Subject: Collaborative arm on a pedestal, with scanning head

Hello,

We supply automation modules to machine builders, who fit them into their own cells. Their customers now want bins inspected and light parts handled beside people, without a fence. We need a six-axis collaborative robot arm on its own pedestal, with a radar and camera head that comes off when a gripper is needed. We expect 4,000 a year, at a middle price.

The arm must handle 5 kg at 850 mm, counting everything on the tool face, with the load's centre up to 50 mm from that face. Every joint should reach 180°/s and turn a full turn each way; the elbow may stop where the arm meets itself. It should return to a taught point within 0.1 mm and feel forces at the tool in all directions. One fitter lifts it into place, so the arm alone must stay under 25 kg. Protection is IP54, and none of the arm's own wiring may hang outside.

Our control box gives 48 V DC, 12.5 A continuously and 18 A for seconds. An emergency stop cuts that supply, and the arm must then stop and hold its load.

Builders may also bolt the arm to their own plates: four M8 on a 132 mm circle, and two 8 mm dowels 126 mm apart. Our tables put that face 700 mm above the floor, and the pedestal's foot has 320 mm of room. The tool face is ISO 9409-1-50-4-M6, with 24 V, 0.6 A on an eight-pin M8 connector. The head carries a radar card and a capture card, each 56 x 76 mm with M3 holes at 46 x 20 mm, and a depth camera of 82 x 25 x 19 mm.

You have turning, milling and sheet-metal work in house, and suppliers for castings, forgings, mouldings, rubber, gears, electronics and coatings.

Regards

## Design

**What 5 kg costs at the shoulder**

I start with the worst lever. I choose 425 mm from shoulder to elbow and 392.2 mm from elbow to wrist. With the tool pointing down and the arm straight, the tool axis is 425 + 392.2 + 99.7 = 917 mm out in the arm's plane, so at 850 mm the elbow is still bent and the arm can be steered.

Stretched fully, with the load's centre 50 mm beyond the tool face, the longest lever is 425 + 392.2 + √(99.7² + 149.6²) = 997 mm, and 5 kg makes 49 N m. The links add about 59 N m: I estimate 8.2 kg at 0.21 m, 2.5 kg at 0.7 m and 2.9 kg at 0.87 m. The shoulder must therefore hold about 108 N m and have something left for acceleration. The elbow needs about 48 N m. The base lifts nothing and only accelerates.

At the first wrist the load's centre can stand √(99.7² + 149.6²) = 180 mm from the axis, which makes 8.8 N m. The wrist's own weight adds about 1.5 N m.

**Two joint sizes, three of each**

Motors in the base with belts up the arm would lighten the links, but six axes of belts through joints that turn a full turn each way is a poor start. I put a motor, gear, brake and drive board in every joint.

One joint size throughout would save tooling. The large gear and motor weigh 1.84 kg and the small ones 0.55 kg, so large wrists add 3.9 kg at 0.82 m. That is 31 N m more at the shoulder, 139 in all, above what its motor can hold. A third size for the elbow would save weight, but needs its own housing die, cap mould and board. I accept an oversized elbow.

For the gear I compare planetary and strain wave units. Five minutes of backlash at the shoulder is 1.2 mm at 850 mm, far from the 0.1 mm asked. A strain wave unit has next to none, leaves its middle free for wires and comes with a crossed roller bearing that carries the next link. At 101:1, 180°/s is 30 x 101 = 3,030 rpm, and the motors run to 3,100.

The large motor gives 1.65 N m x 101 x 0.73, less 1 N m of seal drag: 120 N m, with 150 at peak. In the wrists the gear sets the limit, at 11 N m mean and 28 peak. A second encoder reads the output itself through a tube fixed to it, so wind-up in the gear is seen.

**Links and couplings**

The forearm runs 131.2 mm beside the upper arm's plane. In a fork elbow the tubes would meet when it folds; here the bare tubes pass with 131.2 − 43 − 37.5 = 50.7 mm between them. The elbow turns 165° each way from straight before the wrist meets the shoulder.

Flanges with axial screws outside a 116 mm barrel would grow to about 130 mm and leave heads and corners near hands. I use a spigot in a ring, with radial countersunk screws and a dowel that sets the angle. The screws must first close the play, so the bores are H7 and the spigots nearly as large. I estimate that this takes 0.7 kN of each M4's 2.4 kN. Ten screws then hold 10 x 1.7 kN x 0.3 x 53 mm = 270 N m. The small couplings hold 8 x 0.45 kN x 0.3 x 34 mm = 37 N m. Both estimates need a test. A PTFE strip and a rubber ring cover screws and seam.

The upper tube is turned from thick 6061 tube, 86 mm outside and 80 inside at its waist, and flares to the couplings. At 150 N m its waist sees only 9.6 MPa, so stiffness sets the diameter. The forearm is 75 mm outside and 70 inside. Its wrist end is a separate turned piece, because the 68 mm spigot there is smaller than the tube's bore. It is bonded and pinned.

A large housing milled from a block would start at about 5 kg, mostly chips. With 24,000 housings a year in three kinds I die-cast them in A380, with slides for motor room, gear room and side port, and machine only the seats and holes. The elbow bend curves inside, so no slide can leave it; it is sand-cast in A356 over one core. The caps are moulded in PC-ABS.

For the pedestal I compare 60 and 100 mm steel tube, both with a 3 mm wall. Under 108 N m the thin one tilts enough to lower the tool by 1.4 mm at 850 mm, the thick one by 0.28 mm. I take 100 mm, welded between a 280 mm foot and a top plate with the builders' hole pattern.

**Stopping without power**

A rigid pin in a toothed wheel would hold, but it puts no limit on the blow, and the large gear bears 204 N m. So the pin catches a four-armed star that slips between two sprung friction linings: 2 x 0.35 x 196 N x 12.3 mm = 1.7 N m, or 171 N m at the joint. That holds the 108 N m. In the wrists the spring presses with only 31 N, for 20 N m: with 40 N it would be 26, and set 10% high 28.6, just over the gear's 28.

A spring lifts the pin when the supply drops, and a small solenoid holds it down in use. The price is a short fall: the rotor may turn a quarter turn before an arm meets the pin, which is 0.9° at the joint and, from the shoulder alone, 13 mm at 850 mm, plus the slip. When the arm lowers 5 kg at full reach and speed, that slip is long: the rotor, geared 101:1, adds about 0.0002 x 101² = 2 kg m² to the arm's 8.75, and ½ x 10.8 kg m² x (3.14/s)² = 53 J, against 0.9 x 171 − 108 = 46 N m with the slip set 10% low, takes about 66°. Beside people the control therefore caps every joint at 30°/s. That leaves 1.5 J, the fall before the catch adds 108 N m over 0.9°, or 1.7 J, and the slip takes about 4°. With the fall that is 73 mm at 850 mm, from the shoulder alone, and each 10 ms that the pin takes to rise adds about 15 mm. The stop measured on test then sets the cap.

**Wires that take a full turn**

Slip rings would allow endless turning, which nobody asks for, and would put 12.5 A and more through sliding contacts. Instead one power pair and one twisted bus pair run from board to board through a hollow axle in each joint, 12 mm bore in the large ones and 8 mm in the small. They lie loose between ties. At the shoulder 240 mm of power wire takes the turn, 1,500° per metre; its life is to be tested.

**Tool end**

A six-axis force sensor sits between the last joint and the tool flange, so everything on the face acts through it. Only a soft foam ring bridges it. A small board behind it makes the 24 V. The sensor bracket is moulded PC-ABS with steel sleeves under its M6 screws, and sits on the standard recess and dowel.

**Assembly and service**

Each joint is built and its brake's slip measured on the bench. Wires are threaded through shoulder and wrists and tied in the tubes there as well. The arm then goes together from the base outward, leads are plugged joint by joint, and the caps close last. For service the cap comes off, then encoder reader, rear plate, posts, encoder hub and circlip; brake and encoder ring lift out and free the board.

**Check against the brief**

The model that follows still lacks travel limits agreed with the buyer, a faster winding in the large motors, more arms on the brake's star and the head's housing. The first three hold up the arm's release, as does the test of its stop; the housing holds up only the head's.

- 5 kg at 850 mm: met by calculation, 108 N m against 120; the motor's heat in its closed joint is still to be worked out and tested.
- Load centre 50 mm out: not yet sure, about 10.3 N m against wrist 1's 11, with 1.5 of it estimated; the wrist must be weighed. At 100 mm only 4 kg is allowed. The sensor head takes about 0.4 kg of the payload.
- 180°/s: met narrowly at 48 V, 3,030 rpm against the motors' 3,100; to be tested with the supply sagging under load. Lifting 5 kg at full reach and speed draws an estimated 13.8 A, which the box gives only for seconds. There the speed is missed: the supply cable's 0.2 ohm leaves 45.2 V, enough for about 2,920 rpm or 174°/s, so the large motors need a faster winding. Missed beside people, where the cap allows only 30°/s until the stop is measured; I ask the buyer whether a lower speed will do there.
- Travel: met on the base and, with the tool turned clear of the forearm, on the wrists; ±165° at the elbow. Missed at the shoulder on this pedestal: its joint turns ±360°, but the elbow bend lies only 6.6 mm beside the base axis and meets the column when the upper arm hangs down. Missed on every joint while the head's leads are on, since they run outside and allow far less. I ask the buyer: may the shoulder stop short of the column, and all joints keep to narrower limits while the head is on?
- 0.1 mm return: to be tested.
- Forces at the tool: met by the sensor. The joints have no torque sensors, so contact along the arm must be judged from motor current; to be tested against the contact limits of ISO/TS 15066 before the arm works without a fence.
- Arm under 25 kg: met, about 19.2 kg, or 20.6 with its supply cable.
- IP54: to be tested on the arm; missed on the sensor head, whose cards stand open. It needs a closed, gasketed plastic housing with a camera window; the heat inside is to be worked out, radar and camera are to be tried through wall and window, and the weight comes off the payload.
- Own wiring inside: met.
- Stop and hold: holding met by calculation, at least 154 N m against the shoulder's 108, the fall to be tested. Even from rest it is about 45 mm at 850 mm, which no speed cap shortens, so the star needs more arms before people work beside it. Slip is set within 10%, so a wrist brake gives 22 N m at most, under its gear's 28, and at least 18 to hold the wrist's 10.3.
- Face at 700 mm: met, 12 + 678 + 10. Foot: met, 280 mm in 320; free-standing it would tip at 49 N m, so four M12 anchors must hold it down.
- Base and tool patterns, 24 V at 0.6 A, cards and camera: met as drawn, with four M8 on 132 mm, dowels 126 mm apart, four M6 on 50 mm and card pillars at 46 x 20 mm.
- Head off for a gripper: met, by four M6 screws, once guard and cards are off.
- Middle price at 4,000 a year: not costed; suppliers must quote before release.

design.py (build123d, millimetres) builds the pieces and their assembly, and ends with product, the parts list, where each made piece names the folder of its shop programs. Part 1 of 3:

FILE: design.py
"""Six-axis collaborative arm, 5 kg at 850 mm, on its pedestal, with a radar and camera head."""

import functools
import math
from collections import defaultdict, namedtuple

from build123d import *


# Links
SHOULDER_HEIGHT = 162.5
UPPER_ARM = 425
FOREARM = 392.2
ELBOW_STEP = 131.2  # from the upper tube's plane back to the forearm's
TOOL_OFFSET = 99.6
RATIO = 101

LEAN = 18  # upper arm, back from upright
DROP = 26.5  # forearm, below level
BASE_TURN = 20
TOOL_TURN = 200
ELBOW_LIMIT = 165  # each way from straight, where the wrist meets the shoulder; the controller's own limit is 360

# Shop sizes
LEAD_IN = 0.5
EDGE = 0.3
SLIP = 0.04  # off a pilot's diameter
SPIGOT_PLAY = 0.02  # off a coupling's spigot: about g6, in an H7 ring
BOND = 0.05  # play of a bonded seat
CLOSE = 0.02  # play of a hub or bearing that must run true
PRESS = 0.03  # between ground or reamed faces
BEARING_FIT = 0.01  # k5
DIE_STOCK = 0.5
GRIND_STOCK = 0.15
CORE_DRAFT = 1.2
RIB_DRAFT = 2
PITCH = {2: 0.4, 2.5: 0.45, 3: 0.5, 4: 0.7, 6: 1, 8: 1.25}
TAP_DRILL = {2: 1.6, 3: 2.5, 4: 3.3, 6: 5, 8: 6.8}
CLEARANCE = {2: 2.4, 3: 3.4, 4: 4.5, 6: 6.6, 8: 8.5}
SUNK_HEAD = {3: (5.6, 1.65), 4: (7.5, 2.2)}  # DIN 965: across, high
HEAD_SINK = 0.15
PLAIN_WASHER_T = 1.6  # M6 and M8

# Couplings: a spigot in a ring, a dowel in the ring's slot, radial screws, and a slide ring and a flat ring over screws and seam
Coupling = namedtuple("Coupling", "name d spigot width screws screw_z thread length")
LARGE_COUPLING = Coupling("Large", d=116, spigot=106, width=10.6, screws=10, screw_z=5.3, thread=4, length=10)
MIDDLE_COUPLING = Coupling("Middle", d=90, spigot=80, width=10.6, screws=10, screw_z=5.3, thread=4, length=8)
SMALL_COUPLING = Coupling("Small", d=77, spigot=68, width=8.5, screws=8, screw_z=4.2, thread=3, length=8)
RUNNING_GAP = 0.4
CLOCK_D, CLOCK_L, CLOCK_Z, CLOCK_SLOT = 3, 8, 2.8, 4.6  # the dowel, its place and the slot's depth
LAP, LAP_ROOM = 1.2, 1.4  # how far both rings, and their rebate, reach beyond the seam
SLIDE_RING_T = 0.5
SLIDE_RING_GAP = 0.3  # degrees
FLAT_RING_T, FLAT_RING_GRIP = 1.5, 0.1  # drawn as moulded, so far into the slide ring
FLAT_RING_BEAD, STRETCH = 1.2, 0.75  # its bead is stretched onto the metal by so much a side, seals there, and tilts the free edge onto the slide ring
RING_STEP = 1.2

# Joints. Origin: where the joint's axis meets that of its side port; z toward the cap, x along the port.
LARGE_SIZES = dict(
    name="Large", barrel="Large", coupling=LARGE_COUPLING, r=58, mouth=-63, port=63.8, blend=28, crotch=4.5,
    rim=35.5, crown=62, crown_tilt=11, crown_round=10, cap_wall=2.2, post_r=47.5, cap_turns=(45, 135, 225, 315), riser=12, blank=(3, 5.8, 61),
    far_posts=((40, 148), (40, 212)),  # the sloping cap leaves no room for risers on this side
    wall=4.4, seat=-22, bulkhead=4, sleeve=3, lug=8, window=(36, 46), tie_z=52, mouth_bore=111, cord=2,
    frame=25, gear_d=110, gear_pcd=102, gear_screws=12, thread=4, brim=3.3, race=20.7, gear_screw=30,
    spline_d=85, spline_pcd=77, spline_w=10, teeth_d=63.5, cam_bore=26, key=(4, 8, 2.5), web=6, output_screw=12, hub_r=22, pocket_r=46,
    stator_d=76, stator_bore=55, stack=20, stack_z=-11, winding=5, magnet_over=1, stator_rim=2, rotor_bore=40, lead_slot=11,
    seal=(30, 40, 7), front=(25, 37, 7), rear=(25, 37, 7), rear_z=13, axle_d=14, axle_bore=12, steady=(17, 23, 4),
    sink_z=16.5, sink_t=3, sink_pcd=83, odd_r=44, land_r=38, board_z=23.5, board_r=51.5, notch=(39, 16), plug_r=45,
    brake_d=20, washer_d=28, clip=(19, 1.2), ring_d=37, ring_poles=16, wave_t=0.6, preload=(30.6, 36.6, 0.7), arm_root=6.5,
    rear_t=2.5, pin_r=33, disc_r=25, reader_turn=180, plate_ties=((30, 64, 50), (28, 107, 0)),
    plugs=(("motor", 26), ("window power", -30), ("window bus", -17.5), ("wrist power", 78), ("axle power", 93), ("axle bus", 107), ("encoder", 195), ("brake", 243)),
    rated=120, peak=150)  # 1.65 N m x 101 x 0.73, less 1 N m for the glide ring
SMALL_SIZES = dict(
    name="Small", barrel="Small", coupling=SMALL_COUPLING, r=38.5, mouth=-48, port=42.8, blend=18, crotch=4,
    rim=23.5, crown=56, crown_tilt=0, crown_round=9, cap_wall=1.8, post_r=30.4, cap_turns=(60, 180, 300), riser=8, blank=(2, 4.2, 40.8), far_posts=(),
    wall=3.6, seat=-20, bulkhead=3, sleeve=2.4, lug=6.5, window=(22, 30), tie_z=30, mouth_bore=72, cord=1.5,
    frame=14, gear_d=70, gear_pcd=64, gear_screws=8, thread=3, brim=2.4, race=13.1, gear_screw=20,
    spline_d=50, spline_pcd=44, spline_w=7, teeth_d=35.5, cam_bore=16, key=(2, 6, 1.2), web=4.5, output_screw=10, hub_r=14.5, pocket_r=28.5,
    stator_d=50, stator_bore=35, stack=14, stack_z=-11.5, winding=4, magnet_over=2, stator_rim=1.6, rotor_bore=26, lead_slot=8,
    seal=(20, 28, 4), front=(15, 24, 5), rear=(17, 26, 5), rear_z=7, axle_d=10, axle_bore=8, steady=(12, 18, 4),
    sink_z=8.5, sink_t=2.5, sink_pcd=60, odd_r=28.5, land_r=23, board_z=15, board_r=34.3, notch=(26, 14), plug_r=28.5,
    brake_d=15, washer_d=21, clip=(14.3, 1), ring_d=28, ring_poles=12, wave_t=0.3, preload=(19, 23.6, 0.4), arm_root=4.5,
    rear_t=2, pin_r=21.5, disc_r=14, reader_turn=135, plate_ties=((18, 84, 0), (18, 207, 0)),
    plugs=(("motor", 34), ("window power", -43), ("window bus", -25), ("axle power", 84), ("axle bus", 207), ("encoder", 158), ("brake", 230)),
    rated=11, peak=28)  # what the gear bears
JointSize = namedtuple("JointSize", LARGE_SIZES)
LARGE, SMALL = JointSize(**LARGE_SIZES), JointSize(**SMALL_SIZES)
LONG = SMALL._replace(barrel="Long", mouth=-75)  # wrist 1
RIM_TILT = 23
TOP_CROTCH = 1
WINDOW_Z = -6
LUG_TURN = 45  # first gear screw, and the four of the heat-sink plate
WALL_RIBS = (75, 105, 255, 285)
PILOT = 1.5
WAVE_HEIGHT, BRAKE_WAVE_HEIGHT, WAVE_PRESS = 1.2, 2.5, 0.15  # wave springs as fitted, and how far each side is drawn into what it presses
GLIDE_T, GLIDE_PLAY, SQUEEZE = 1, 0.2, 0.1  # the output's PTFE seal, and the squeeze of the O-ring behind it
SHAFT_PLAY = 1.5  # rotor shaft's bore over the cable axle
AIR_GAP = 0.6
LAND = (-15, 85)  # sector under the power transistors, degrees
PAD_T, PAD_GAP = 1, 0.85
BOARD_T = 1.6
SOCKETS = {"axle power": "J1", "axle bus": "J2", "window power": "J3", "window bus": "J4", "motor": "J5", "encoder": "J6", "brake": "J7", "wrist power": "J8"}
RING_LIFT, RING_T = 2, 1.5  # motor encoder's ring
CARRIER_WALL, CARRIER_WEB, CARRIER_RIM, CARRIER_PLAY = 1, 1.2, 0.5, 0.06  # the ring's carrier, and its play on the shaft's flats
BRAKE_PLATE_T, BRAKE_FLAT, BRAKE_PLAY, WASHER_T = 0.8, 0.7, 0.12, 0.5
STAR_ARMS, STAR_TIP, STAR_T, LINING_T = 4, 2.5, 1.5, 0.5
POST_H, POST_AF, STUD = 20, 5.5, 6
REAR_SQUARE = 78
SOLENOID_D, SOLENOID_H, SOLENOID_PITCH, SOLENOID_EAR, SOLENOID_TURN = 14, 11, 18, (5, 3.5), 270
ROD_D, ARMATURE, BUTTON_D, BUTTON_H, STROKE = 2, (6, 4), 3, 5, 3  # the solenoid's plunger
PIN_D, PIN_L, PIN_HEAD_D, PIN_HEAD_H, PIN_LIFT, PIN_BOSS = 6, 11, 10, 2.5, 1.9, 10  # the brake pin and its guide
HUB_DROP, HUB_WALL, SET_SCREW_Z, AXLE_FLAT = 5.7, 3.5, 3, (5, 0.3)
DISC_T = 0.6
READER_SCREW_X, READER_PITCH, READER_THREAD_DEPTH, SHIM_T = 5, 11, 6.5, 0.5
AXLE_LIP, FUNNEL_D = 1, 18
GUIDE_WALL, GUIDE_ROOF, GUIDE_GAP, GUIDE_BELL = 2, 2, 0.5, 1.4
CLINCH_HOLE = 4.2
BLANK_L, BLANK_SEAT = 6, 0.3  # the blanking screw on each port's neck; a joint's blank is its thread, spot face and x
GASKET_T, GASKET_GAP, GASKET_W = 3, 2, 3.1  # closed-cell foam, squeezed by a third in the cap's rebate
CAP_SEAM, CAP_DRAFT, BEAD_OUT, BEAD_H, RECESS_D = 0.8, 3, 1.1, 4, 6.6
CAP_PADS = ((0.5, 0.7, 1), (0.8, 0.45, 0.7))  # the pad on the cap's tall side, and the field on it: how proud, width in radii, share of the height

# Base
BASE_D, BASE_FOOT, BASE_NECK, BASE_FLARE = 149, 21, 84, 150
BASE_BORE = 104
BASE_PCD, BASE_POCKET_Z, BASE_POCKET_D, BASE_POCKET_AT = 132, 24, 38, 77.2
DOWEL_D, DOWEL_PCD, DOWEL_DEPTH, DOWEL_SLOT = 8, 126, 9, 10
COVER_D, COVER_T, COVER_PLAY, COVER_SEAT = 110, 1.5, 0.6, 2
LEDGE_Z, LEDGE_T, LEDGE_BORE, EARTH_R = 24, 8, 82, 46  # the earth screw's seat
INLET_Z, INLET_TURN, INLET_FLAT, INLET_SEAT, INLET_THREAD, INLET_PLUG = 11, 90, 73.5, 19, 14, 12

# Tubes and elbow bend
UPPER_D, UPPER_BORE, UPPER_FLARE, UPPER_FLARE_R = 86, 80, 32, 45
FORE_D, FORE_BORE, FORE_FLARE, FORE_FLARE_R = 75, 70, 30, 70
FLARE_LAND = 2.5
SPIGOT_WALL = 7
FORE_END_COLLAR, FORE_END_SEAT, FORE_END_D, FORE_END_BORE = 3, 20, 71, 57
FORE_PINS = ((0, 8), (180, 12))  # angle and distance from the tube's end: they fit one way only
BEND_PORT, BEND_WALL, BEND_END_WALL = 66, 4.5, 6.8
MOUNT, TIE_DEPTH = (8, 10, 4), 28  # tie mounts, and their place behind a tube's shoulder

# Tool flange, ISO 9409-1-50-4-M6
TOOL_SPIGOT, TOOL_SPIGOT_H, TOOL_RECESS, TOOL_RECESS_H, TOOL_PCD, TOOL_DOWEL = 63, 6.5, 31.5, 6.2, 50, 6
TOOL_THREAD_DEPTH = 9  # blind
PLUG_HEAD, PLUG_PROUD, PLUG_WELL = 11, 0.2, 6  # the blanking plug in the recess, which leaves it the standard's depth of 6
PLUG_HOLE, PLUG_PLAY, PLUG_L, PLUG_BARB = 8, 0.1, 8, 0.2
TOOL_FLOOR, TOOL_SPLIT, TOOL_BORE, TOOL_PASSAGE = -74, -81, 66, 14
TOOL_GAP, TOOL_REBATE, TOOL_GASKET = 0.3, 0.7, (69, 75, 1.5)  # closed-cell foam, squeezed by a third
FORCE_D, FORCE_TOP, FORCE_H, FORCE_HUB, FORCE_OUTER_PCD, FORCE_INNER_PCD, FORCE_SCREWS = 66, -78, 9, 46, 58, 39, 6
TOOL_BOARD_R, TOOL_BOARD_PCD, TOOL_BOARD_HOLE, SPACER_H = 25, 41, 8, 3
TOOL_SOCKETS = {"power": ("J1", 18.5, 120), "bus": ("J2", 18, 245), "force": ("J3", 13, 180), "tool": ("J4", 14, 0)}  # radius and angle
TOOL_NETS = ("AI2", "AI3", "DI1", "DI0", "+24V", "DO1", "DO0", "GND")
SOCKET_Z, SOCKET_FLAT, SOCKET_PAD, SOCKET_THREAD = -68, 36.5, 16, 8

# Pedestal
STAND_H = 700
COLUMN_D, COLUMN_WALL = 100, 3
TOP_PLATE_D, TOP_PLATE_T, VENT_D = 150, 10, 40
FOOT_D, FOOT_T, ANCHOR_PCD, ANCHOR_D = 280, 12, 240, 14

# Sleeve and ties, along the forearm from the elbow's axis
SLEEVE_FROM, SLEEVE_L, SLEEVE_T, SLEEVE_LOBE, SLEEVE_SAG, SLEEVE_SEAM = 112, 220, 5, 22, 38, 0.6
TIE_W, TIE_T = 4.8, 1.3

# Sensor head. Origin: the tool face.
HEAD_W, HEAD_BACK, HEAD_FRONT, HEAD_T, HEAD_WALL, HEAD_DRAFT = 80, -40, 59, 10, 3.5, 1
CHEEK = ((19, 9), (58, 9), (59, -7), (68.5, -13), (69, -20), (84.5, -27), (85, -38), (18, -38))
LIMITER_D, LIMITER_L, LIMITER_BOSS, HEAD_SPIGOT_H, HEAD_SLOT = 9, 11, 17, 3, 0.6
TIE_WINDOW = (31, -22, 7)  # x, z and side
POINTER_AT, POINTER_ROOT, POINTER_TIP, POINTER_H = (47.5, -29), 8, 3.5, 24
SHELF_FROM, SHELF_TO, SHELF_Z, SHELF_T = 61, 100, -38, 3.5
PILLAR_X, PILLAR_PITCH, PILLAR_D = -12, (46, 20), 8
CARD, CARD_GAP, GUARD_WINDOW, GUARD_T, GUARD_HOLE = (56, 76), 6, (36, 60), 5, 3.6
CAMERA, CAMERA_AT = (82, 25, 19), (60, -27)
CAMERA_PITCH, WELL_D, WELL_WALL = 45, 7, 2

UP = (Align.CENTER, Align.CENTER, Align.MIN)
DOWN = (Align.CENTER, Align.CENTER, Align.MAX)
Arc = namedtuple("Arc", "r z radius")


def tan(degrees):
    return math.tan(math.radians(degrees))


def polar(radius, degrees):
    return radius * math.cos(math.radians(degrees)), radius * math.sin(math.radians(degrees))


def levels(j):
    """Heights in a joint that follow from its stack of parts."""
    z = {"shoulder": j.mouth - RUNNING_GAP, "spigot": j.mouth - j.coupling.width, "race": j.seat - j.brim - j.race}
    z["spline"] = z["race"] - 1 - j.spline_w
    z["o_ring"] = j.mouth + 1.75 * j.cord
    z["bearing"] = j.rear_z + j.rear[2]
    z["preload"] = z["spline"] - j.front[2] - WAVE_HEIGHT
    z["key"] = (z["spline"] + z["race"] + 1) / 2 + EDGE
    z["board"] = j.board_z + BOARD_T
    z["ring"] = z["board"] + RING_LIFT
    z["brake"] = z["ring"] + RING_T + CARRIER_RIM
    z["carrier"] = z["brake"] - CARRIER_WEB
    z["star"] = z["brake"] + BRAKE_PLATE_T + LINING_T
    z["spring"] = z["star"] + STAR_T + LINING_T + BRAKE_PLATE_T
    z["clip"] = z["spring"] + BRAKE_WAVE_HEIGHT + WASHER_T
    z["shaft_end"] = z["clip"] + j.clip[1] + 1.2
    z["plate"] = z["board"] + POST_H
    z["hub"] = z["plate"] - HUB_DROP
    return namedtuple("Levels", z)(**z)


def sloped(height, tilt):
    """A plane through the joint's axis at that height, rising toward the side port."""
    c, s = polar(1, tilt)
    return Plane((0, 0, height), x_dir=(c, 0, s), z_dir=(-s, 0, c))


def corners(section):
    """A half section's points, with each (radius, height, chamfer) opened into two."""
    out = []
    for before, here, after in zip(section[-1:] + section[:-1], section, section[1:] + section[:1]):
        if len(here) == 2 or isinstance(here, Arc):
            out.append(here)
            continue
        for other in (before, after):
            share = here[2] / math.dist(here[:2], other[:2])
            out.append((here[0] + (other[0] - here[0]) * share, here[1] + (other[1] - here[1]) * share))
    return out


def turned(section, mode=Mode.ADD, at=Location()):
    """Revolves a half section about the z axis of at."""
    points, frame = corners(section), Plane(at)
    with BuildSketch(Plane(frame.origin, x_dir=frame.x_dir, z_dir=-frame.y_dir)) as half:
        with BuildLine():
            for a, b in zip(points[-1:] + points[:-1], points):
                if isinstance(b, Arc):
                    RadiusArc(a[:2], b[:2], b.radius)
                else:
                    Line(a[:2], b)
        make_face()
    revolve(half.sketch, Axis(frame.origin, frame.z_dir), mode=mode)


def annulus(bore, outside, low, high, chamfer=0):
    points = [(bore / 2, low), (outside / 2, low), (outside / 2, high), (bore / 2, high)]
    return [(*p, chamfer) for p in points] if chamfer else points


def bolt_circle(pcd, count, z=0, start=0, flip=False):
    return [Pos(*polar(pcd / 2, start + 360 * k / count), z) * Rot(180 * flip, 0, 0) for k in range(count)]


def holes(places, d, depth):
    """Holes down the z axis of each place."""
    with Locations(*places):
        Cylinder(d / 2, depth, align=DOWN, mode=Mode.SUBTRACT)


def drill_depth(thread, depth, pitches=3):
    return depth + pitches * PITCH[thread]


def tapped(places, thread, depth, pitches=3):
    holes(places, thread, depth)
    holes(places, TAP_DRILL[thread], drill_depth(thread, depth, pitches))


# A coupling's frame lies on the ring's end face, with z into the ring.
def ring_radius(c):
    return c.d / 2 - RING_STEP


def radial(c, frame, radius):
    return [frame * Rot(0, 0, 360 * (k + 0.5) / c.screws) * Pos(radius, 0, c.screw_z) * Rot(0, 90, 0) for k in range(c.screws)]


def countersink(thread):
    return thread + 2 * (SUNK_HEAD[thread][1] + HEAD_SINK)


def clock_place(frame, radius):
    return frame * Pos(radius, 0, CLOCK_Z) * Rot(0, 90, 0)


def cut_ring(c, frame):
    """Faces, bores and steps a cast coupling ring."""
    far = c.d / 2 + 3
    turned([(0, -6), (far, -6), (far, c.width), (ring_radius(c), c.width), (ring_radius(c), 0),
            (c.spigot / 2, 0, EDGE), (c.spigot / 2, c.width), (0, c.width)], Mode.SUBTRACT, frame)


def ring_holes(c, frame):
    with Locations(*radial(c, frame, ring_radius(c))):
        Cylinder(CLEARANCE[c.thread] / 2, ring_radius(c) - c.spigot / 2 + 1, align=DOWN, mode=Mode.SUBTRACT)
        mouth = countersink(c.thread) / 2
        with Locations((0, 0, 0.1)):
            Cone(1, mouth + 0.1, mouth - 0.9, align=DOWN, mode=Mode.SUBTRACT)
    with Locations(frame * Pos(c.spigot / 2, 0, 0)):
        Box(c.d - c.spigot, CLOCK_D + SLIP, 2 * CLOCK_SLOT, mode=Mode.SUBTRACT)


def spigot_holes(c, frame, bore):
    holes(radial(c, frame, c.spigot / 2 + 0.1), c.thread, (c.spigot - bore) / 2 + 1)
    holes([clock_place(frame, c.spigot / 2)], CLOCK_D - CLOSE, (c.spigot - bore) / 2 + 1)


def port_frame(j):
    return Pos(j.port + j.coupling.width, 0, 0) * Rot(0, -90, 0)


def output_frame(j):
    return Pos(0, 0, levels(j).shoulder) * Rot(180, 0, 0)


def riser_turns(j):
    return [turn for turn in j.cap_turns if polar(1, turn)[0] > 0 or not j.far_posts]


def post_places(j, z=0):
    """Those that carry risers, then the far ones."""
    return [Pos(*polar(radius, turn), z) * Rot(0, 0, turn) for radius, turn in (*((j.post_r, turn) for turn in riser_turns(j)), *j.far_posts)]


def nut_places(j, z=0):
    return [Pos(*polar(j.post_r, turn), z) for turn in j.cap_turns if turn not in riser_turns(j)]


def sink_screw_places(j, z=0):
    """One stands off the circle, so that the heat-sink plate fits one way only."""
    return [Pos(*polar(j.odd_r if k == 1 else j.sink_pcd / 2, LUG_TURN + 90 * k), z) for k in range(4)]


def solenoid_frame(j, z=0):
    return Rot(0, 0, SOLENOID_TURN) * Pos(j.pin_r, 0, z)


def blank_place(j):
    return Pos(j.blank[2], 0, j.r - BLANK_SEAT)


def cap_seat(j, turn):
    """Height at which the cap's boss bears: on a riser, or on the rear plate over a clinch nut."""
    return levels(j).plate + j.rear_t + (j.riser if turn in riser_turns(j) else 0)


BASE_TOP = SHOULDER_HEIGHT + levels(LARGE).shoulder
BASE_RING = Pos(0, 0, BASE_TOP) * Rot(180, 0, 0)
INLET = Rot(0, 0, INLET_TURN) * Pos(INLET_FLAT, 0, INLET_Z) * Rot(0, 90, 0)
EARTH = Pos(-EARTH_R, 0, LEDGE_Z + LEDGE_T)
UPPER_L = UPPER_ARM - 2 * (LARGE.port + LARGE_COUPLING.width)
BEND_FACE = -ELBOW_STEP - levels(LARGE).shoulder
BEND_RINGS = ((LARGE_COUPLING, Pos(0, 0, BEND_FACE)), (MIDDLE_COUPLING, Pos(BEND_PORT + MIDDLE_COUPLING.width, 0, 0) * Rot(0, -90, 0)))
FORE_L = FOREARM - BEND_PORT - MIDDLE_COUPLING.width - SMALL.port - SMALL_COUPLING.width - FORE_END_COLLAR
SOCKET = Pos(SOCKET_FLAT, 0, SOCKET_Z) * Rot(0, 90, 0)
FLIP = Rot(180, 0, 0)


# ---------------------------------------------------------------- Joint housing

def tee(j, low, high, side):
    """Barrel and side port of one diameter, blended by arcs that widen from each crotch toward the flanks."""
    r, a, q = j.r, j.blend, math.sqrt(0.5)
    crotches = ((-1, j.crotch), (1, TOP_CROTCH))
    with BuildPart() as barrel:
        with Locations(Location((0, 0, low), (0, 0, 180))):
            Cylinder(r, high - low, align=UP)
        with BuildSketch(Plane.XZ):
            Polygon((0, a), (0, -a), *[(2 * r, s * (2 * (r + c) - a)) for s, c in crotches], align=None)
        extrude(amount=2 * r, both=True, mode=Mode.SUBTRACT)
    with BuildPart() as port:
        Cylinder(r, side, rotation=(0, 90, 0), align=UP)
        below, above = [(2 * (r + c) - a, s * 2 * r) for s, c in crotches]
        with BuildSketch(Plane.XZ):
            Polygon((a, 0), below, (4 * r, -2 * r), (4 * r, 2 * r), above, align=None)
        extrude(amount=2 * r, both=True, mode=Mode.INTERSECT)
    faces = [*barrel.faces().filter_by(GeomType.CYLINDER), *barrel.faces().filter_by(Axis.Z),
             *port.faces().filter_by(GeomType.CYLINDER), *port.faces().filter_by(Axis.X)]
    for y in (-r, r):
        for s, c in crotches:
            arcs = [[(w, v, s * e), (w, v, s * w), (e, v, s * w)] for w, v, e in ((0, y, a), (r, y, r + c), (r, 0, r + c))]
            faces.append(Face.make_bezier_surface(arcs, [[1, q, 1], [q, 0.5, q], [1, q, 1]]))
        flank = [Edge.make_three_point_arc((0, y, s * a), (a - a * q, y, s * (a - a * q)), (a, y, 0)) for s, _ in crotches]
        faces.append(Face(Wire([Edge.make_line((0, y, -a), (0, y, a)), *flank])))
    return Solid(Shell(faces)).fix()


@functools.cache
def motor_room(j):
    """What the die's rear slide leaves: stator sleeve, lugs and ribs."""
    floor, top, high = j.seat + j.bulkhead, j.sink_z + DIE_STOCK, j.r + 8
    stator, wall, lean = j.stator_d / 2, j.r - j.wall, tan(CORE_DRAFT)
    shoulder, seal_top, boss = stator - j.stator_rim + 0.8, j.seat + j.seal[2], j.seal[1] / 2 + 2.5
    gear_turns = [LUG_TURN + 360 * k / j.gear_screws for k in range(j.gear_screws) if k % (j.gear_screws // 4)]
    ribs = [([LUG_TURN + 90 * k for k in range(4)], stator, j.lug + 1, top),
            (gear_turns, j.gear_pcd / 2 if j.name == "Large" else stator, j.lug, j.seat + 3.5 * j.thread)]
    if j.name == "Large":
        ribs += [([t for t in gear_turns if 30 < t % 360 < 330], stator, 3.6, j.stack_z + j.stack),
                 (WALL_RIBS, j.board_r + 1.8, 4.6, j.rim - 9)]
    with BuildPart() as room:
        turned([(0, top), (stator + j.sleeve, top), (stator + j.sleeve + lean * (top - floor), floor, 1),
                (wall, floor, 1), (wall + lean * (high - floor), high), (0, high)])
        for turns, inner, width, height in ribs:
            with BuildSketch(Plane.XY.offset(floor - 1)):
                with Locations(*[Rot(0, 0, turn) * Pos((inner + j.r) / 2, 0) for turn in turns]):
                    SlotCenterToCenter(j.r - inner, width)
            extrude(amount=height - floor + 1, taper=RIB_DRAFT, mode=Mode.SUBTRACT)
        with BuildSketch(Plane.XY.offset(j.stack_z + j.stack - 3)):  # the motor's leads leave the sleeve toward the port
            with Locations((stator + j.sleeve / 2, 0)):
                Rectangle(j.sleeve + 5, j.lead_slot)
        extrude(amount=top - j.stack_z - j.stack + 4, taper=-RIB_DRAFT)
        turned([(0, seal_top - DIE_STOCK), (boss - 4.7, seal_top - DIE_STOCK), (boss - 4.5, seal_top + 1.2), (boss, seal_top + 1.2), (boss + 0.3, floor),
                (shoulder - 0.3, floor, 1), (shoulder, j.stack_z + DIE_STOCK), (stator - 0.7, j.stack_z + DIE_STOCK), (stator - 0.15, top + 1), (0, top + 1)])
    return room.part


@functools.cache
def gear_room(j):
    """What the front slide leaves."""
    low, seat, seal = j.mouth - 2, j.seat - DIE_STOCK, j.seal[1] / 2 - DIE_STOCK
    mouth = j.gear_d / 2 - 0.1
    with BuildPart() as room:
        turned([(0, low), (mouth, low), (mouth - tan(CORE_DRAFT) * (seat - low), seat), (seal, seat), (seal - 0.3, seat + j.seal[2]), (0, seat + j.seal[2])])
    return room.part


@functools.cache
def port_room(j):
    """What the side slide leaves: the port's pocket, and the wires' window through the barrel."""
    c = j.coupling
    depth, mouth = j.port + c.width - (0.42 if j is LARGE else 0.5) * j.r, c.spigot / 2 - 0.25
    with BuildPart() as room:
        turned([(0, -2), (mouth, -2), (mouth - tan(CORE_DRAFT / 2 if j is LARGE else CORE_DRAFT) * depth, depth), (0, depth)], at=port_frame(j))
        Cylinder(j.r - (0.7 if j is LARGE else 0.2), 4 * j.r, rotation=(0, 0, 180), mode=Mode.SUBTRACT)
        with BuildSketch(Plane.YZ.offset(j.r + 1)):
            with Locations((0, WINDOW_Z + j.window[1] / 2)):
                RectangleRounded(*j.window, 5)
        extrude(amount=-(j.wall + 5), taper=3)
    return room.part


@functools.cache
def housing_casting(j):
    skin = tee(j, j.mouth - DIE_STOCK, j.r + 6, j.port + j.coupling.width + DIE_STOCK)
    rooms = motor_room(j), gear_room(j), port_room(j)
    with BuildPart() as casting:
        add(skin)
        split(bisect_by=sloped(j.rim, RIM_TILT), keep=Keep.BOTTOM)
        for room in rooms:
            add(room, mode=Mode.SUBTRACT)
    return casting.part


def gear_thread_depth(j):
    return j.gear_screw - j.brim - j.race + 1.5


def mouth_depth(j):
    return levels(j).spline + PILOT + 0.5 - j.mouth


SINK_THREAD_DEPTH = 7


def make_housing(j):
    casting, step, far = housing_casting(j), j.mouth + mouth_depth(j), j.r + 1
    lip, rebate = ring_radius(j.coupling), levels(j).shoulder + LAP_ROOM  # the slide ring runs here
    with BuildPart() as housing:
        add(casting)
        turned([(0, j.mouth - 2), (far, j.mouth - 2), (far, rebate), (lip, rebate), (lip, j.mouth), (j.mouth_bore / 2, j.mouth, LEAD_IN), (j.mouth_bore / 2, step),
                (j.gear_d / 2, step), (j.gear_d / 2, j.seat), (j.seal[1] / 2, j.seat, EDGE), (j.seal[1] / 2, j.seat + j.seal[2]), (0, j.seat + j.seal[2])], Mode.SUBTRACT)
        turned([(0, j.stack_z), ((j.stator_d + BOND) / 2, j.stack_z), ((j.stator_d + BOND) / 2, j.sink_z, EDGE),
                (j.board_r, j.sink_z), (j.board_r, j.sink_z + 2), (0, j.sink_z + 2)], Mode.SUBTRACT)
        cut_ring(j.coupling, port_frame(j))
        ring_holes(j.coupling, port_frame(j))
        tapped(bolt_circle(j.gear_pcd, j.gear_screws, j.seat, LUG_TURN, flip=True), j.thread, gear_thread_depth(j))
        tapped(sink_screw_places(j, j.sink_z), 3, SINK_THREAD_DEPTH)
        holes([blank_place(j) * FLIP], j.blank[1], 3)
        holes([blank_place(j)], j.blank[0], BLANK_L)
    return housing.part


# ---------------------------------------------------------------- Cap

def cap_cone(j, inset):
    """The cap's drafted wall, set off the axis so that it meets the sloping rim all round."""
    lean, high = tan(CAP_DRAFT), j.crown + 20
    with BuildPart() as cone:
        with Locations(Location((lean * j.r * tan(RIM_TILT), 0, 0), (0, 0, 90))):
            Cone(j.r - inset + lean * j.rim, j.r - inset - lean * (high - j.rim), high, align=UP)
    return cone.part


@functools.cache
def cap_dome(j, inset):
    """The cap's outside (inset 0) or the room in it (inset one wall), with the screws' recesses."""
    cone = cap_cone(j, inset)
    with BuildPart() as dome:
        add(cone)
        split(bisect_by=sloped(j.crown, j.crown_tilt).offset(-inset), keep=Keep.BOTTOM)
        fillet(dome.faces().filter_by(GeomType.PLANE).sort_by(Axis.Z)[-1].edges(), j.crown_round - inset)
        for turn in j.cap_turns:
            with BuildSketch(Plane.XY.offset(cap_seat(j, turn) + j.cap_wall - inset)):
                with Locations(Rot(0, 0, turn) * Pos(j.post_r + 10, 0)):
                    SlotCenterToCenter(20, RECESS_D + 1.6 * inset)
            extrude(amount=25, taper=-CAP_DRAFT, mode=Mode.SUBTRACT)
    return dome.part


def cap_pad(j, proud, width, top):
    cone = cap_cone(j, -proud)
    with BuildPart() as pad:
        add(cone)
        with BuildSketch():
            with Locations((-j.r, 0)):
                Rectangle(20, width)
        extrude(amount=top, taper=CAP_DRAFT, mode=Mode.INTERSECT)
    return pad.part


@functools.cache
def cap_outside(j):
    top, foot = j.crown - j.r * tan(j.crown_tilt) - j.crown_round - 4, j.rim + BEAD_H - j.r * tan(RIM_TILT)
    dome, bead, pads = cap_dome(j, 0), cap_cone(j, -BEAD_OUT), [cap_pad(j, proud, wide * j.r, foot + high * (top - foot)) for proud, wide, high in CAP_PADS]
    with BuildPart() as outside:
        add(bead)
        split(bisect_by=sloped(j.rim + BEAD_H, RIM_TILT), keep=Keep.BOTTOM)
        add(dome)
        for pad in pads:
            add(pad)
    return outside.part


def cap_parting(j):
    return sloped(j.rim, RIM_TILT).offset(CAP_SEAM)


def cap_screw_places(j):
    return [Pos(*polar(j.post_r, turn), cap_seat(j, turn) + j.cap_wall) for turn in j.cap_turns]


def cap_room(j):
    """The room in the cap, with the gasket's rebate."""
    dome, rebate = cap_dome(j, j.cap_wall), cap_cone(j, 0)
    with BuildPart() as room:
        add(rebate)
        split(bisect_by=sloped(j.rim, RIM_TILT).offset(GASKET_GAP), keep=Keep.BOTTOM)
        add(dome)
    return room.part


def make_cap(j):
    outside, room = cap_outside(j), cap_room(j)
    with BuildPart() as cap:
        add(outside)
        split(bisect_by=cap_parting(j), keep=Keep.TOP)
        add(room, mode=Mode.SUBTRACT)
        holes(cap_screw_places(j), CLEARANCE[3], j.cap_wall)
    return cap.part


def make_cap_gasket(j):
    across, lean = j.r - 0.2, GASKET_GAP * tan(RIM_TILT) / 2
    along = across * math.hypot(1, tan(RIM_TILT)) - lean
    with BuildPart() as gasket:
        with BuildSketch():
            with Locations((lean, 0)):
                Ellipse(along, across)
                Ellipse(along - GASKET_W, across - GASKET_W, mode=Mode.SUBTRACT)
        extrude(amount=GASKET_T)
    return gasket.part


# ---------------------------------------------------------------- Inside a joint

def output_flange_section(j):
    z, spigot, rim, seat = levels(j), (j.coupling.spigot - SPIGOT_PLAY) / 2, j.mouth_bore / 2 - 0.2, j.front[1] / 2
    axle = (j.axle_d + BOND) / 2
    mouth = [(j.axle_bore / 2, axle_ends(j)[0] - 2 * AXLE_LIP), (FUNNEL_D / 2, z.spigot, LEAD_IN)] if j is LONG else [(j.axle_bore / 2, z.spigot, LEAD_IN)]
    return [*mouth, (spigot, z.spigot, LEAD_IN), (spigot, z.shoulder), (rim, z.shoulder), (rim, z.spline + PILOT, LEAD_IN),
            ((j.spline_d + SLIP) / 2, z.spline + PILOT, EDGE), ((j.spline_d + SLIP) / 2, z.spline), (seat, z.spline, EDGE), (seat, z.preload),
            (axle, z.preload, EDGE), (axle, axle_ends(j)[0]), (j.axle_bore / 2, axle_ends(j)[0])]


def o_ring_groove(j):
    """Root diameter, lower and upper flank. The O-ring lies still, and presses the glide ring into the housing's mouth."""
    return j.mouth_bore - 2 * (GLIDE_T + (1 - SQUEEZE) * j.cord), levels(j).o_ring - 0.7 * j.cord, levels(j).o_ring + 0.7 * j.cord


def make_output_flange(j):
    z, (root, low, high) = levels(j), o_ring_groove(j)
    with BuildPart() as flange:
        turned(output_flange_section(j))
        turned(annulus(root, j.mouth_bore, low, high), Mode.SUBTRACT)
        turned(annulus(2 * j.hub_r, 2 * j.pocket_r, z.spigot, z.spline - j.web), Mode.SUBTRACT)
        holes(bolt_circle(j.spline_pcd, j.gear_screws, z.spline), CLEARANCE[j.thread], j.web)
        spigot_holes(j.coupling, output_frame(j), 2 * j.pocket_r)
    return flange.part


def ground_seats(j):
    """Front bearing, wave generator, lip seal and rear bearing: diameter, from, to."""
    z = levels(j)
    return [(j.front[0] + BEARING_FIT, z.spline - j.front[2], z.spline + EDGE), (j.cam_bore - CLOSE, z.spline + EDGE, z.race + 1),
            (j.seal[0], z.race + 1, j.stack_z - j.magnet_over), (j.rear[0] + BEARING_FIT, j.rear_z, z.carrier)]


def rotor_shaft_section(j, stock=0):
    z, bore = levels(j), (j.axle_d + SHAFT_PLAY) / 2
    magnets, collar = j.stack_z - j.magnet_over, j.stack_z + j.stack + j.magnet_over
    front, cam, seal, rear = [d / 2 + stock for d, *_ in ground_seats(j)]  # without the wheel's run-outs
    rotor, shoulder, brake, edge = (j.rotor_bore - BOND) / 2, j.rear[0] / 2 + 1.2, (j.brake_d - SLIP) / 2, EDGE + stock
    return [(bore, z.spline - j.front[2]), (front, z.spline - j.front[2], edge), (front, z.spline + edge), (cam, z.spline + edge + LEAD_IN), (cam, z.race + 1),
            (seal, z.race + 1, edge), (seal, magnets), (rotor, magnets, LEAD_IN), (rotor, collar), (rotor + 1.5, collar), (rotor + 1.5, collar + 1.2),
            (shoulder, collar + 1.2), (shoulder, j.rear_z), (rear, j.rear_z), (rear, z.carrier, edge), (brake, z.carrier), (brake, z.shaft_end, EDGE), (bore, z.shaft_end)]


def across_flats(j):
    return j.brake_d - 2 * BRAKE_FLAT


def clip_groove(j):
    """DIN 471: root diameter, lower and upper flank."""
    return j.clip[0], levels(j).clip - 0.1, levels(j).clip + j.clip[1]


def key_frame(j):
    """On the keyway's floor, with x along the shaft."""
    return Pos(j.cam_bore / 2 - j.key[2], 0, levels(j).key) * Rot(0, 90, 0)


def make_rotor_shaft(j):
    root, low, high = clip_groove(j)
    with BuildPart() as shaft:
        turned(rotor_shaft_section(j))
        turned(annulus(root, j.brake_d + 1, low, high), Mode.SUBTRACT)
        with Locations(*pair(0, across_flats(j) + 2, levels(j).carrier)):
            Box(j.brake_d, 2, j.brake_d, align=UP, mode=Mode.SUBTRACT)
        with BuildSketch(Plane(key_frame(j))):
            SlotOverall(j.key[1], j.key[0] - CLOSE)  # DIN 6885, P9
        extrude(amount=j.key[0], mode=Mode.SUBTRACT)
    return shaft.part


def carrier_d(j):
    return j.rear[0] + 2 * CARRIER_WALL


def carrier_pilot_hole(j):
    return j.brake_d - 2


def ring_carrier_section(j):
    z, bore, skirt, rim, hole = levels(j), (j.rear[0] + SLIP) / 2, (carrier_d(j) - BOND) / 2, j.washer_d / 2, carrier_pilot_hole(j) / 2
    return [(bore, j.board_z, EDGE), (skirt, j.board_z, EDGE), (skirt, z.ring + RING_T), (rim, z.ring + RING_T), (rim, z.brake),
            (hole, z.brake), (hole, z.carrier), (bore, z.carrier)]


def ring_carrier_eye(j):
    with BuildSketch() as eye:
        Circle(j.brake_d / 2 + 0.2)  # clear of the shoulder's root
        Rectangle(j.washer_d, across_flats(j) + CARRIER_PLAY, mode=Mode.INTERSECT)
    return eye.sketch


def make_ring_carrier(j):
    """Slides over the shaft's flats, and the brake's spring clamps it on the shoulder. With the circlip off it lifts out, and frees the board."""
    eye = ring_carrier_eye(j)
    with BuildPart() as carrier:
        turned(ring_carrier_section(j))
        extrude(eye, levels(j).brake, mode=Mode.SUBTRACT)
    return carrier.part


def axle_ends(j):
    return levels(SMALL if j is LONG else j).spigot + AXLE_LIP, levels(j).plate + j.steady[2] - AXLE_LIP


def cable_axle_section(j, stock=0):
    (low, high), bore, outside = axle_ends(j), j.axle_bore / 2, j.axle_d / 2 + stock
    return [(bore, low), (outside, low), (outside, high), (bore, high, EDGE)]


def axle_flat(j):
    return Pos(0, 0, levels(j).hub) * set_screw_place(j, j.axle_d / 2 - AXLE_FLAT[1])


def make_cable_axle(j):
    with BuildPart() as axle:
        turned(cable_axle_section(j))
        with Locations(axle_flat(j)):
            Box(AXLE_FLAT[0], j.axle_d, 1, align=UP, mode=Mode.SUBTRACT)
    return axle.part


def wire_notch(j, low, high, draft=0):
    """The wires pass board and heat-sink plate at the port's side."""
    with BuildSketch(Plane.XY.offset(high)) as notch:
        with Locations((j.notch[0] + j.r / 2, 0)):
            RectangleRounded(j.r, j.notch[1], 3)
    extrude(notch.sketch, low - high, taper=draft, mode=Mode.SUBTRACT)


def land_outline(j, outer, inner=0):
    with BuildSketch(Rot(0, 0, sum(LAND) / 2 + 180)) as sector:
        Circle(outer)
        if inner:
            Circle(inner, mode=Mode.SUBTRACT)
        Polygon((0, 0), *[polar(2 * j.r, 180 + side * (LAND[1] - LAND[0]) / 2) for side in (-1, 1)], align=None, mode=Mode.INTERSECT)
        fillet(sector.vertices(), 1.5)
    return sector.sketch


@functools.cache
def heat_sink_casting(j):
    low, top, land = j.sink_z - DIE_STOCK, j.sink_z + j.sink_t, j.board_z - PAD_GAP
    seat, pilot, floor = j.rear[1] / 2, j.stator_d / 2, levels(j).bearing - DIE_STOCK
    sector = land_outline(j, j.land_r)
    with BuildPart() as plate:
        turned([(0, low), (j.board_r - 0.3, low), (j.board_r - 0.45, top), (0, top)])
        extrude(Pos(0, 0, top - 1) * sector, land - top + 1, taper=RIB_DRAFT)
        turned([(0, j.rear_z + 0.5), (seat + 2.5, j.rear_z + 0.5), (seat + 2.8, low + 0.01), (seat + 2.8, top - 1), (seat + 2.5, land), (0, land)])
        turned([(pilot - 1.5, j.sink_z - PILOT), (pilot + 0.4, j.sink_z - PILOT), (pilot + 0.6, j.sink_z), (pilot - 1.8, j.sink_z)])
        wire_notch(j, low, top, 3)
        with Locations(*post_places(j, low)):
            Cone(3.3, 2.95, j.board_z - low, align=UP)
        with Locations(solenoid_frame(j, low)):  # the brake pin's guide rises through the board
            Cone(PIN_BOSS / 2 + 0.3, PIN_BOSS / 2, levels(j).board - low, align=UP)
            Cone(PIN_BOSS / 2 + 0.2, PIN_BOSS / 2, PILOT, align=DOWN, mode=Mode.SUBTRACT)
        turned([(0, j.rear_z - 1), (seat - 0.3, j.rear_z - 1), (seat - 0.7, floor), (seat - 2.2, floor), (seat - 2.4, land), (0, land)], Mode.SUBTRACT)
    return plate.part


def make_heat_sink_plate(j):
    casting, z, pilot, seat, mouth = heat_sink_casting(j), levels(j), j.stator_d / 2, (j.rear[1] + CLOSE) / 2, j.rear_z + 0.5
    with BuildPart() as plate:
        add(casting)
        turned([(pilot - LEAD_IN, j.sink_z - PILOT), (j.r, j.sink_z - PILOT), (j.r, j.sink_z), (pilot, j.sink_z), (pilot, j.sink_z - PILOT + LEAD_IN)], Mode.SUBTRACT)
        turned([(0, mouth), (seat + LEAD_IN, mouth), (seat, mouth + LEAD_IN), (seat, z.bearing), (0, z.bearing)], Mode.SUBTRACT)
        holes(sink_screw_places(j, j.sink_z + j.sink_t), CLEARANCE[3], j.sink_t)
        holes(post_places(j, j.board_z), 3, j.board_z - j.sink_z)
        holes([solenoid_frame(j, z.board)], PIN_D, z.board - j.sink_z + DIE_STOCK)
    return plate.part


def brake_pin_section(stock=0):
    shank, head = (PIN_D - SLIP) / 2 + stock, PIN_HEAD_D / 2
    return [(0, -PIN_L), (shank, -PIN_L, LEAD_IN + stock), (shank, 0), (head, 0, EDGE), (head, PIN_HEAD_H, EDGE), (0, PIN_HEAD_H)]


def make_brake_pin():
    """Sprung up, its head stands between the star's arms; the solenoid pushes it down below them."""
    with BuildPart() as pin:
        turned(brake_pin_section())
    return pin.part


def make_thermal_pad(j):
    sector = land_outline(j, j.land_r - 0.5, j.rear[1] / 2 - 1)
    with BuildPart() as pad:
        extrude(sector, PAD_T)
    return pad.part


def make_drive_board(j):
    with BuildPart() as board:
        Cylinder(j.board_r, BOARD_T, align=UP)
        wire_notch(j, 0, BOARD_T)
        Hole(carrier_d(j) / 2 + 0.5)
        holes([solenoid_frame(j, BOARD_T)], PIN_BOSS + 1, BOARD_T)
        holes(post_places(j, BOARD_T), 3.2, BOARD_T)
    return board.part


def make_brake_star(j):
    hub, tip = j.washer_d / 2 + 0.5, j.pin_r - ROD_D / 2 - 0.8
    with BuildPart() as star:
        with BuildSketch() as outline:
            Circle(hub)
            with PolarLocations(0, STAR_ARMS, 45):
                Polygon((hub - 1, -j.arm_root / 2), (tip, -STAR_TIP / 2), (tip, STAR_TIP / 2), (hub - 1, j.arm_root / 2), align=None)
            fillet(outline.vertices().filter_by(lambda v: abs(v.Y) > 1 and Vector(v).length < hub + 1), 3)
            fillet(outline.vertices().filter_by(lambda v: Vector(v).length > tip), 1)
            Circle(j.brake_d / 2 + 0.1, mode=Mode.SUBTRACT)
        extrude(amount=STAR_T)
    return star.part


def make_brake_plate(j):
    """One on each side of the star, driven by the shaft's flats."""
    with BuildPart() as plate:
        Cylinder(j.washer_d / 2 + 0.5, BRAKE_PLATE_T, align=UP)
        with BuildSketch():
            Circle((j.brake_d + BRAKE_PLAY) / 2)
            Rectangle(j.washer_d, across_flats(j) + BRAKE_PLAY, mode=Mode.INTERSECT)
        extrude(amount=BRAKE_PLATE_T, mode=Mode.SUBTRACT)
    return plate.part


def hub_boss(j):
    return j.axle_d + 2 * HUB_WALL


def encoder_hub_section(j):
    """The disc sits under it and the axle's bearing on its neck; its lip stops on the axle's end."""
    bore, boss, neck, top = (j.axle_d + CLOSE) / 2, hub_boss(j) / 2, (j.steady[0] + BEARING_FIT) / 2, HUB_DROP + j.steady[2]
    spigot = (j.steady[0] - CLOSE) / 2
    return [(bore, 0, EDGE), (spigot, 0), (spigot, DISC_T), (boss, DISC_T), (boss, HUB_DROP - EDGE), (neck + 0.8, HUB_DROP - EDGE), (neck + 0.8, HUB_DROP),
            (neck, HUB_DROP), (neck, top, EDGE), (j.axle_bore / 2, top, LEAD_IN), (j.axle_bore / 2, top - AXLE_LIP), (bore, top - AXLE_LIP)]


def set_screw_place(j, radius):
    return Pos(-radius, 0, SET_SCREW_Z) * Rot(0, -90, 0)


def make_encoder_hub(j):
    with BuildPart() as hub:
        turned(encoder_hub_section(j))
        holes([set_screw_place(j, hub_boss(j) / 2)], 3, HUB_WALL + 1)
    return hub.part


def reader_frame(j):
    return Rot(0, 0, j.reader_turn) * Pos(j.disc_r, 0, 0)


def pair(x, pitch, z=0):
    return [Pos(x, side * pitch / 2, z) for side in (-1, 1)]


def small_screw_places(j):
    return ([reader_frame(j) * p for p in pair(READER_SCREW_X, READER_PITCH, j.rear_t)],
            [solenoid_frame(j) * p for p in pair(0, SOLENOID_PITCH, j.rear_t)])


def rear_plate_blank(j):
    with BuildPart() as plate:
        with BuildSketch() as outline:
            if j.name == "Large":
                RectangleRounded(REAR_SQUARE, REAR_SQUARE, 5.5)
                with Locations((REAR_SQUARE / 2 + 18, 0)):
                    Circle(34, mode=Mode.SUBTRACT)  # room for plugs and leads
                with Locations((-20.5, 0)):
                    Circle(4, mode=Mode.SUBTRACT)  # sight hole over the disc
            else:
                Circle(j.pin_r + 2)
                with Locations(*[Rot(0, 0, turn) * Pos(j.post_r / 2, 0) for turn in j.cap_turns]):
                    SlotCenterToCenter(j.post_r, 7.8)
                with Locations(solenoid_frame(j)):
                    RectangleRounded(8, SOLENOID_PITCH + 7, 3)
            Circle(j.steady[1] / 2 - DIE_STOCK, mode=Mode.SUBTRACT)
        extrude(amount=j.rear_t)
        if j.far_posts:
            holes(nut_places(j, j.rear_t), CLINCH_HOLE, j.rear_t)
        holes(post_places(j, j.rear_t), CLEARANCE[3], j.rear_t)
        holes(sum(small_screw_places(j), []), CLEARANCE[2], j.rear_t)
    return plate.part


def make_rear_plate(j):
    blank = rear_plate_blank(j)
    with BuildPart() as plate:
        add(blank)
        Hole(j.steady[1] / 2)  # J7: the axle's bearing centres the plate, and with it the reader, on the disc
        holes([solenoid_frame(j, j.rear_t)], CLEARANCE[BUTTON_D], j.rear_t)
    return plate.part


def guide_roof(j):
    return j.steady[2] - j.rear_t + GUIDE_GAP


def wire_guide_section(j):
    """Stands on the rear plate, and keeps the wires off the turning hub. It is as wide as the axle: plugs pass it, and the wires twist freely in its bell."""
    bore, inside, roof = j.axle_bore / 2, j.steady[1] / 2 + 0.1, guide_roof(j)
    top = roof + GUIDE_ROOF
    return [(bore, roof, EDGE), (inside, roof), (inside + 0.1, 0), (inside + GUIDE_WALL + 0.2, 0), (inside + GUIDE_WALL, top, 1),
            (bore + GUIDE_BELL, top), Arc(bore, top - GUIDE_BELL, -GUIDE_BELL)]


def make_wire_guide(j):
    with BuildPart() as guide:
        turned(wire_guide_section(j))
    return guide.part


def make_reader_shim():
    with BuildPart() as shim:
        with BuildSketch():
            with Locations((READER_SCREW_X, 0)):
                RectangleRounded(7, READER_PITCH + 5, 1.5)
        extrude(amount=SHIM_T)
        holes(pair(READER_SCREW_X, READER_PITCH, SHIM_T), CLEARANCE[2], SHIM_T)
    return shim.part


# ---------------------------------------------------------------- Couplings, base, tubes, elbow bend

def slide_width(c):
    return round(LAP + c.width - FLAT_RING_BEAD, 1)


def make_slide_ring(c):
    with BuildPart() as ring:
        Cylinder(ring_radius(c) + SLIDE_RING_T, slide_width(c), arc_size=360 - SLIDE_RING_GAP, align=None)
        Hole(ring_radius(c))
    return ring.part

def flat_ring_section(c):
    bore, bead, width = ring_radius(c) + SLIDE_RING_T - FLAT_RING_GRIP, ring_radius(c) - STRETCH, LAP + c.width
    return [(bore, 0), (bore + FLAT_RING_T, 0), (bore + FLAT_RING_T, width), (bead, width, EDGE), (bead, slide_width(c), EDGE), (bore, slide_width(c))]


def make_flat_ring(c):
    with BuildPart() as ring:
        turned(flat_ring_section(c))
    return ring.part


def base_section():
    c = LARGE_COUPLING
    shoulder, recess, ledge = BASE_TOP - c.width, (COVER_D + COVER_PLAY) / 2, LEDGE_Z + LEDGE_T
    return [(recess, 0), (BASE_D / 2, 0, LEAD_IN), (BASE_D / 2, BASE_FOOT), Arc(c.d / 2, BASE_NECK, BASE_FLARE), (c.d / 2, shoulder),
            (ring_radius(c), shoulder), (ring_radius(c), BASE_TOP), (c.spigot / 2, BASE_TOP, EDGE), (c.spigot / 2, shoulder), (BASE_BORE / 2, shoulder),
            (BASE_BORE / 2, ledge), (LEDGE_BORE / 2, ledge, LEAD_IN), (LEDGE_BORE / 2, LEDGE_Z, LEAD_IN), (BASE_BORE / 2, LEDGE_Z),
            (BASE_BORE / 2, COVER_SEAT), (recess, COVER_SEAT)]


def make_base():
    with BuildPart() as base:
        turned(base_section())
        holes(bolt_circle(2 * BASE_POCKET_AT, 4, BASE_TOP, 45), BASE_POCKET_D, BASE_TOP - BASE_POCKET_Z)
        holes(bolt_circle(BASE_PCD, 4, BASE_POCKET_Z, 45), CLEARANCE[8], BASE_POCKET_Z)
        holes(bolt_circle(DOWEL_PCD, 1, flip=True), DOWEL_D + 0.02, DOWEL_DEPTH)
        with BuildSketch():
            with Locations((-DOWEL_PCD / 2, 0)):
                SlotCenterToCenter(DOWEL_SLOT - DOWEL_D, DOWEL_D + SLIP)
        extrude(amount=DOWEL_DEPTH, mode=Mode.SUBTRACT)
        with Locations(INLET):
            Cylinder(INLET_SEAT / 2, 3, align=UP, mode=Mode.SUBTRACT)
        holes([INLET], INLET_THREAD, INLET_FLAT - BASE_BORE / 2 + 1)
        holes([EARTH], 4, LEDGE_T)
        ring_holes(LARGE_COUPLING, BASE_RING)
    return base.part


def make_base_cover():
    with BuildPart() as cover:
        Cylinder(COVER_D / 2, COVER_T, align=UP)
    return cover.part


def upper_tube_section():
    c = LARGE_COUPLING
    spigot, mouth, tip, lip = (c.spigot - SPIGOT_PLAY) / 2, c.spigot / 2 - SPIGOT_WALL, RUNNING_GAP - c.width, ring_radius(c)
    far = lambda z: UPPER_L - z
    return [(mouth, tip, LEAD_IN), (spigot, tip, LEAD_IN), (spigot, 0), (lip, 0), (lip, LAP_ROOM), (c.d / 2, LAP_ROOM), (c.d / 2, FLARE_LAND),
            Arc(UPPER_D / 2, UPPER_FLARE, UPPER_FLARE_R), (UPPER_D / 2, far(UPPER_FLARE)), Arc(c.d / 2, far(FLARE_LAND), UPPER_FLARE_R),
            (c.d / 2, far(LAP_ROOM)), (lip, far(LAP_ROOM)), (lip, far(0)), (spigot, far(0)), (spigot, far(tip), LEAD_IN),
            (mouth, far(tip), LEAD_IN), (mouth, far(8)), (UPPER_BORE / 2, far(22)), (UPPER_BORE / 2, 22), (mouth, 8)]


UPPER_ENDS = (FLIP, Pos(0, 0, UPPER_L))


def make_upper_tube():
    with BuildPart() as tube:
        turned(upper_tube_section())
        for end in UPPER_ENDS:
            spigot_holes(LARGE_COUPLING, end, LARGE_COUPLING.spigot - 2 * SPIGOT_WALL)
    return tube.part


@functools.cache
def bend_body(ends=0, middle=0):
    """A reducing quarter bend from shoulder to shoulder, so far inside the skin at its ends and in its middle."""
    rise, large, small = -BEND_FACE - LARGE_COUPLING.width, LARGE_COUPLING.d / 2, MIDDLE_COUPLING.d / 2
    with BuildPart() as bend:
        for turn in range(0, 91, 15):
            c, s = polar(1, turn)
            with BuildSketch(Pos(BEND_PORT * (1 - c), 0, rise * (s - 1)) * Rot(0, math.degrees(math.atan2(small * s, large * c)), 0)):
                Circle(math.hypot(large * c, small * s) - ends + (ends - middle) * (2 * s * c) ** 2)
        loft()
    return bend.part


def coupling_ring(c):
    with BuildPart() as ring:
        turned([(c.spigot / 2, 0, EDGE), (ring_radius(c), 0), (ring_radius(c), c.width), (c.spigot / 2, c.width)])
        ring_holes(c, Location())
    return ring.part


def make_elbow_bend():
    skin, core, rings = bend_body(), bend_body(BEND_END_WALL, BEND_WALL), [frame * coupling_ring(c) for c, frame in BEND_RINGS]
    with BuildPart() as bend:
        add(skin)
        add(core, mode=Mode.SUBTRACT)
        add(rings)
    return bend.part


def forearm_tube_section():
    c = MIDDLE_COUPLING
    spigot, flare, tip, seat = (c.spigot - SPIGOT_PLAY) / 2, c.d / 2 - 0.3, RUNNING_GAP - c.width, FORE_L - FORE_END_SEAT - 0.5
    return [(FORE_BORE / 2, tip), (spigot, tip, LEAD_IN), (spigot, 0), (ring_radius(c), 0), (ring_radius(c), LAP_ROOM), (flare, LAP_ROOM), (flare, FLARE_LAND),
            Arc(FORE_D / 2, FORE_FLARE, FORE_FLARE_R), (FORE_D / 2, FORE_L), (FORE_END_D / 2, FORE_L, EDGE), (FORE_END_D / 2, seat), (FORE_BORE / 2, seat)]


def forearm_pins(end, radius):
    """Dowels through the bonded seat; end: the height of the tube's end."""
    return [Rot(0, 0, turn) * Pos(radius, 0, end - back) * Rot(0, 90, 0) for turn, back in FORE_PINS]


def make_forearm_tube():
    with BuildPart() as tube:
        turned(forearm_tube_section())
        spigot_holes(MIDDLE_COUPLING, FLIP, FORE_BORE)
        holes(forearm_pins(FORE_L, FORE_D / 2 + 1), CLOCK_D + CLOSE, CLOCK_L)
    return tube.part


def forearm_end_section():
    c = SMALL_COUPLING
    seat, spigot, tip = (FORE_END_D - 2 * BOND) / 2, (c.spigot - SPIGOT_PLAY) / 2, c.width - RUNNING_GAP
    low = -FORE_END_COLLAR - FORE_END_SEAT
    return [(seat - 3, low), (seat, low, LEAD_IN), (seat, -FORE_END_COLLAR), (FORE_D / 2, -FORE_END_COLLAR), (c.d / 2, -2), (c.d / 2, -LAP_ROOM),
            (ring_radius(c), -LAP_ROOM), (ring_radius(c), 0), (spigot, 0),
            (spigot, tip, LEAD_IN), (FORE_END_BORE / 2, tip, LEAD_IN), (FORE_END_BORE / 2, -FORE_END_COLLAR), (seat - 3, -FORE_END_COLLAR - 4)]


def make_forearm_end():
    with BuildPart() as end:
        turned(forearm_end_section())
        spigot_holes(SMALL_COUPLING, Location(), FORE_END_BORE)
        holes(forearm_pins(-FORE_END_COLLAR, FORE_END_D / 2), CLOCK_D - CLOSE, CLOCK_L)
    return end.part


# ---------------------------------------------------------------- Tool end, in the frame of wrist 3

def tool_housing_section():
    c, top, pilot, gasket = SMALL_COUPLING, levels(SMALL).shoulder, (FORCE_D + SLIP) / 2, TOOL_GASKET[1] / 2 + 0.1
    return [(pilot, TOOL_SPLIT + TOOL_REBATE, EDGE), (gasket, TOOL_SPLIT + TOOL_REBATE), (gasket, TOOL_SPLIT), (c.d / 2, TOOL_SPLIT),
            (c.d / 2, top - c.width), (ring_radius(c), top - c.width), (ring_radius(c), top),
            (c.spigot / 2, top, EDGE), (c.spigot / 2, top - c.width), (TOOL_BORE / 2, top - c.width), (TOOL_BORE / 2, TOOL_FLOOR),
            (TOOL_PASSAGE / 2, TOOL_FLOOR), (TOOL_PASSAGE / 2, FORCE_TOP), (pilot, FORCE_TOP)]


def make_tool_housing():
    with BuildPart() as housing:
        turned(tool_housing_section())
        with Locations(SOCKET):
            Box(SOCKET_PAD, SMALL.r, 4, align=UP, mode=Mode.SUBTRACT)
        holes([SOCKET], SOCKET_THREAD, 6)
        holes(bolt_circle(FORCE_OUTER_PCD, FORCE_SCREWS, TOOL_FLOOR, 30), CLEARANCE[3], TOOL_FLOOR - FORCE_TOP)
        holes(bolt_circle(TOOL_BOARD_PCD, 3, TOOL_FLOOR, 60), 3, TOOL_FLOOR - FORCE_TOP)
        ring_holes(SMALL_COUPLING, output_frame(SMALL))
    return housing.part


def tool_flange_section():
    face, top, floor = -TOOL_OFFSET, TOOL_SPLIT - TOOL_GAP, FORCE_TOP - FORCE_H
    step, skirt, pilot = face + TOOL_SPIGOT_H, FORCE_D / 2 + 1.25, (FORCE_HUB + SLIP) / 2
    return [(TOOL_RECESS / 2, face, LEAD_IN), ((TOOL_SPIGOT - SLIP) / 2, face, LEAD_IN), ((TOOL_SPIGOT - SLIP) / 2, step), (SMALL.r, step, 2), (SMALL.r, top),
            (skirt, top, LEAD_IN), (skirt, floor + 0.5), (pilot, floor + 0.5), (pilot, floor), (0, floor), (0, face + TOOL_RECESS_H), (TOOL_RECESS / 2, face + TOOL_RECESS_H)]


FORCE_THREAD_DEPTH = 6.5
PLUG_SEAT = Pos(0, 0, TOOL_RECESS_H - TOOL_OFFSET) * FLIP
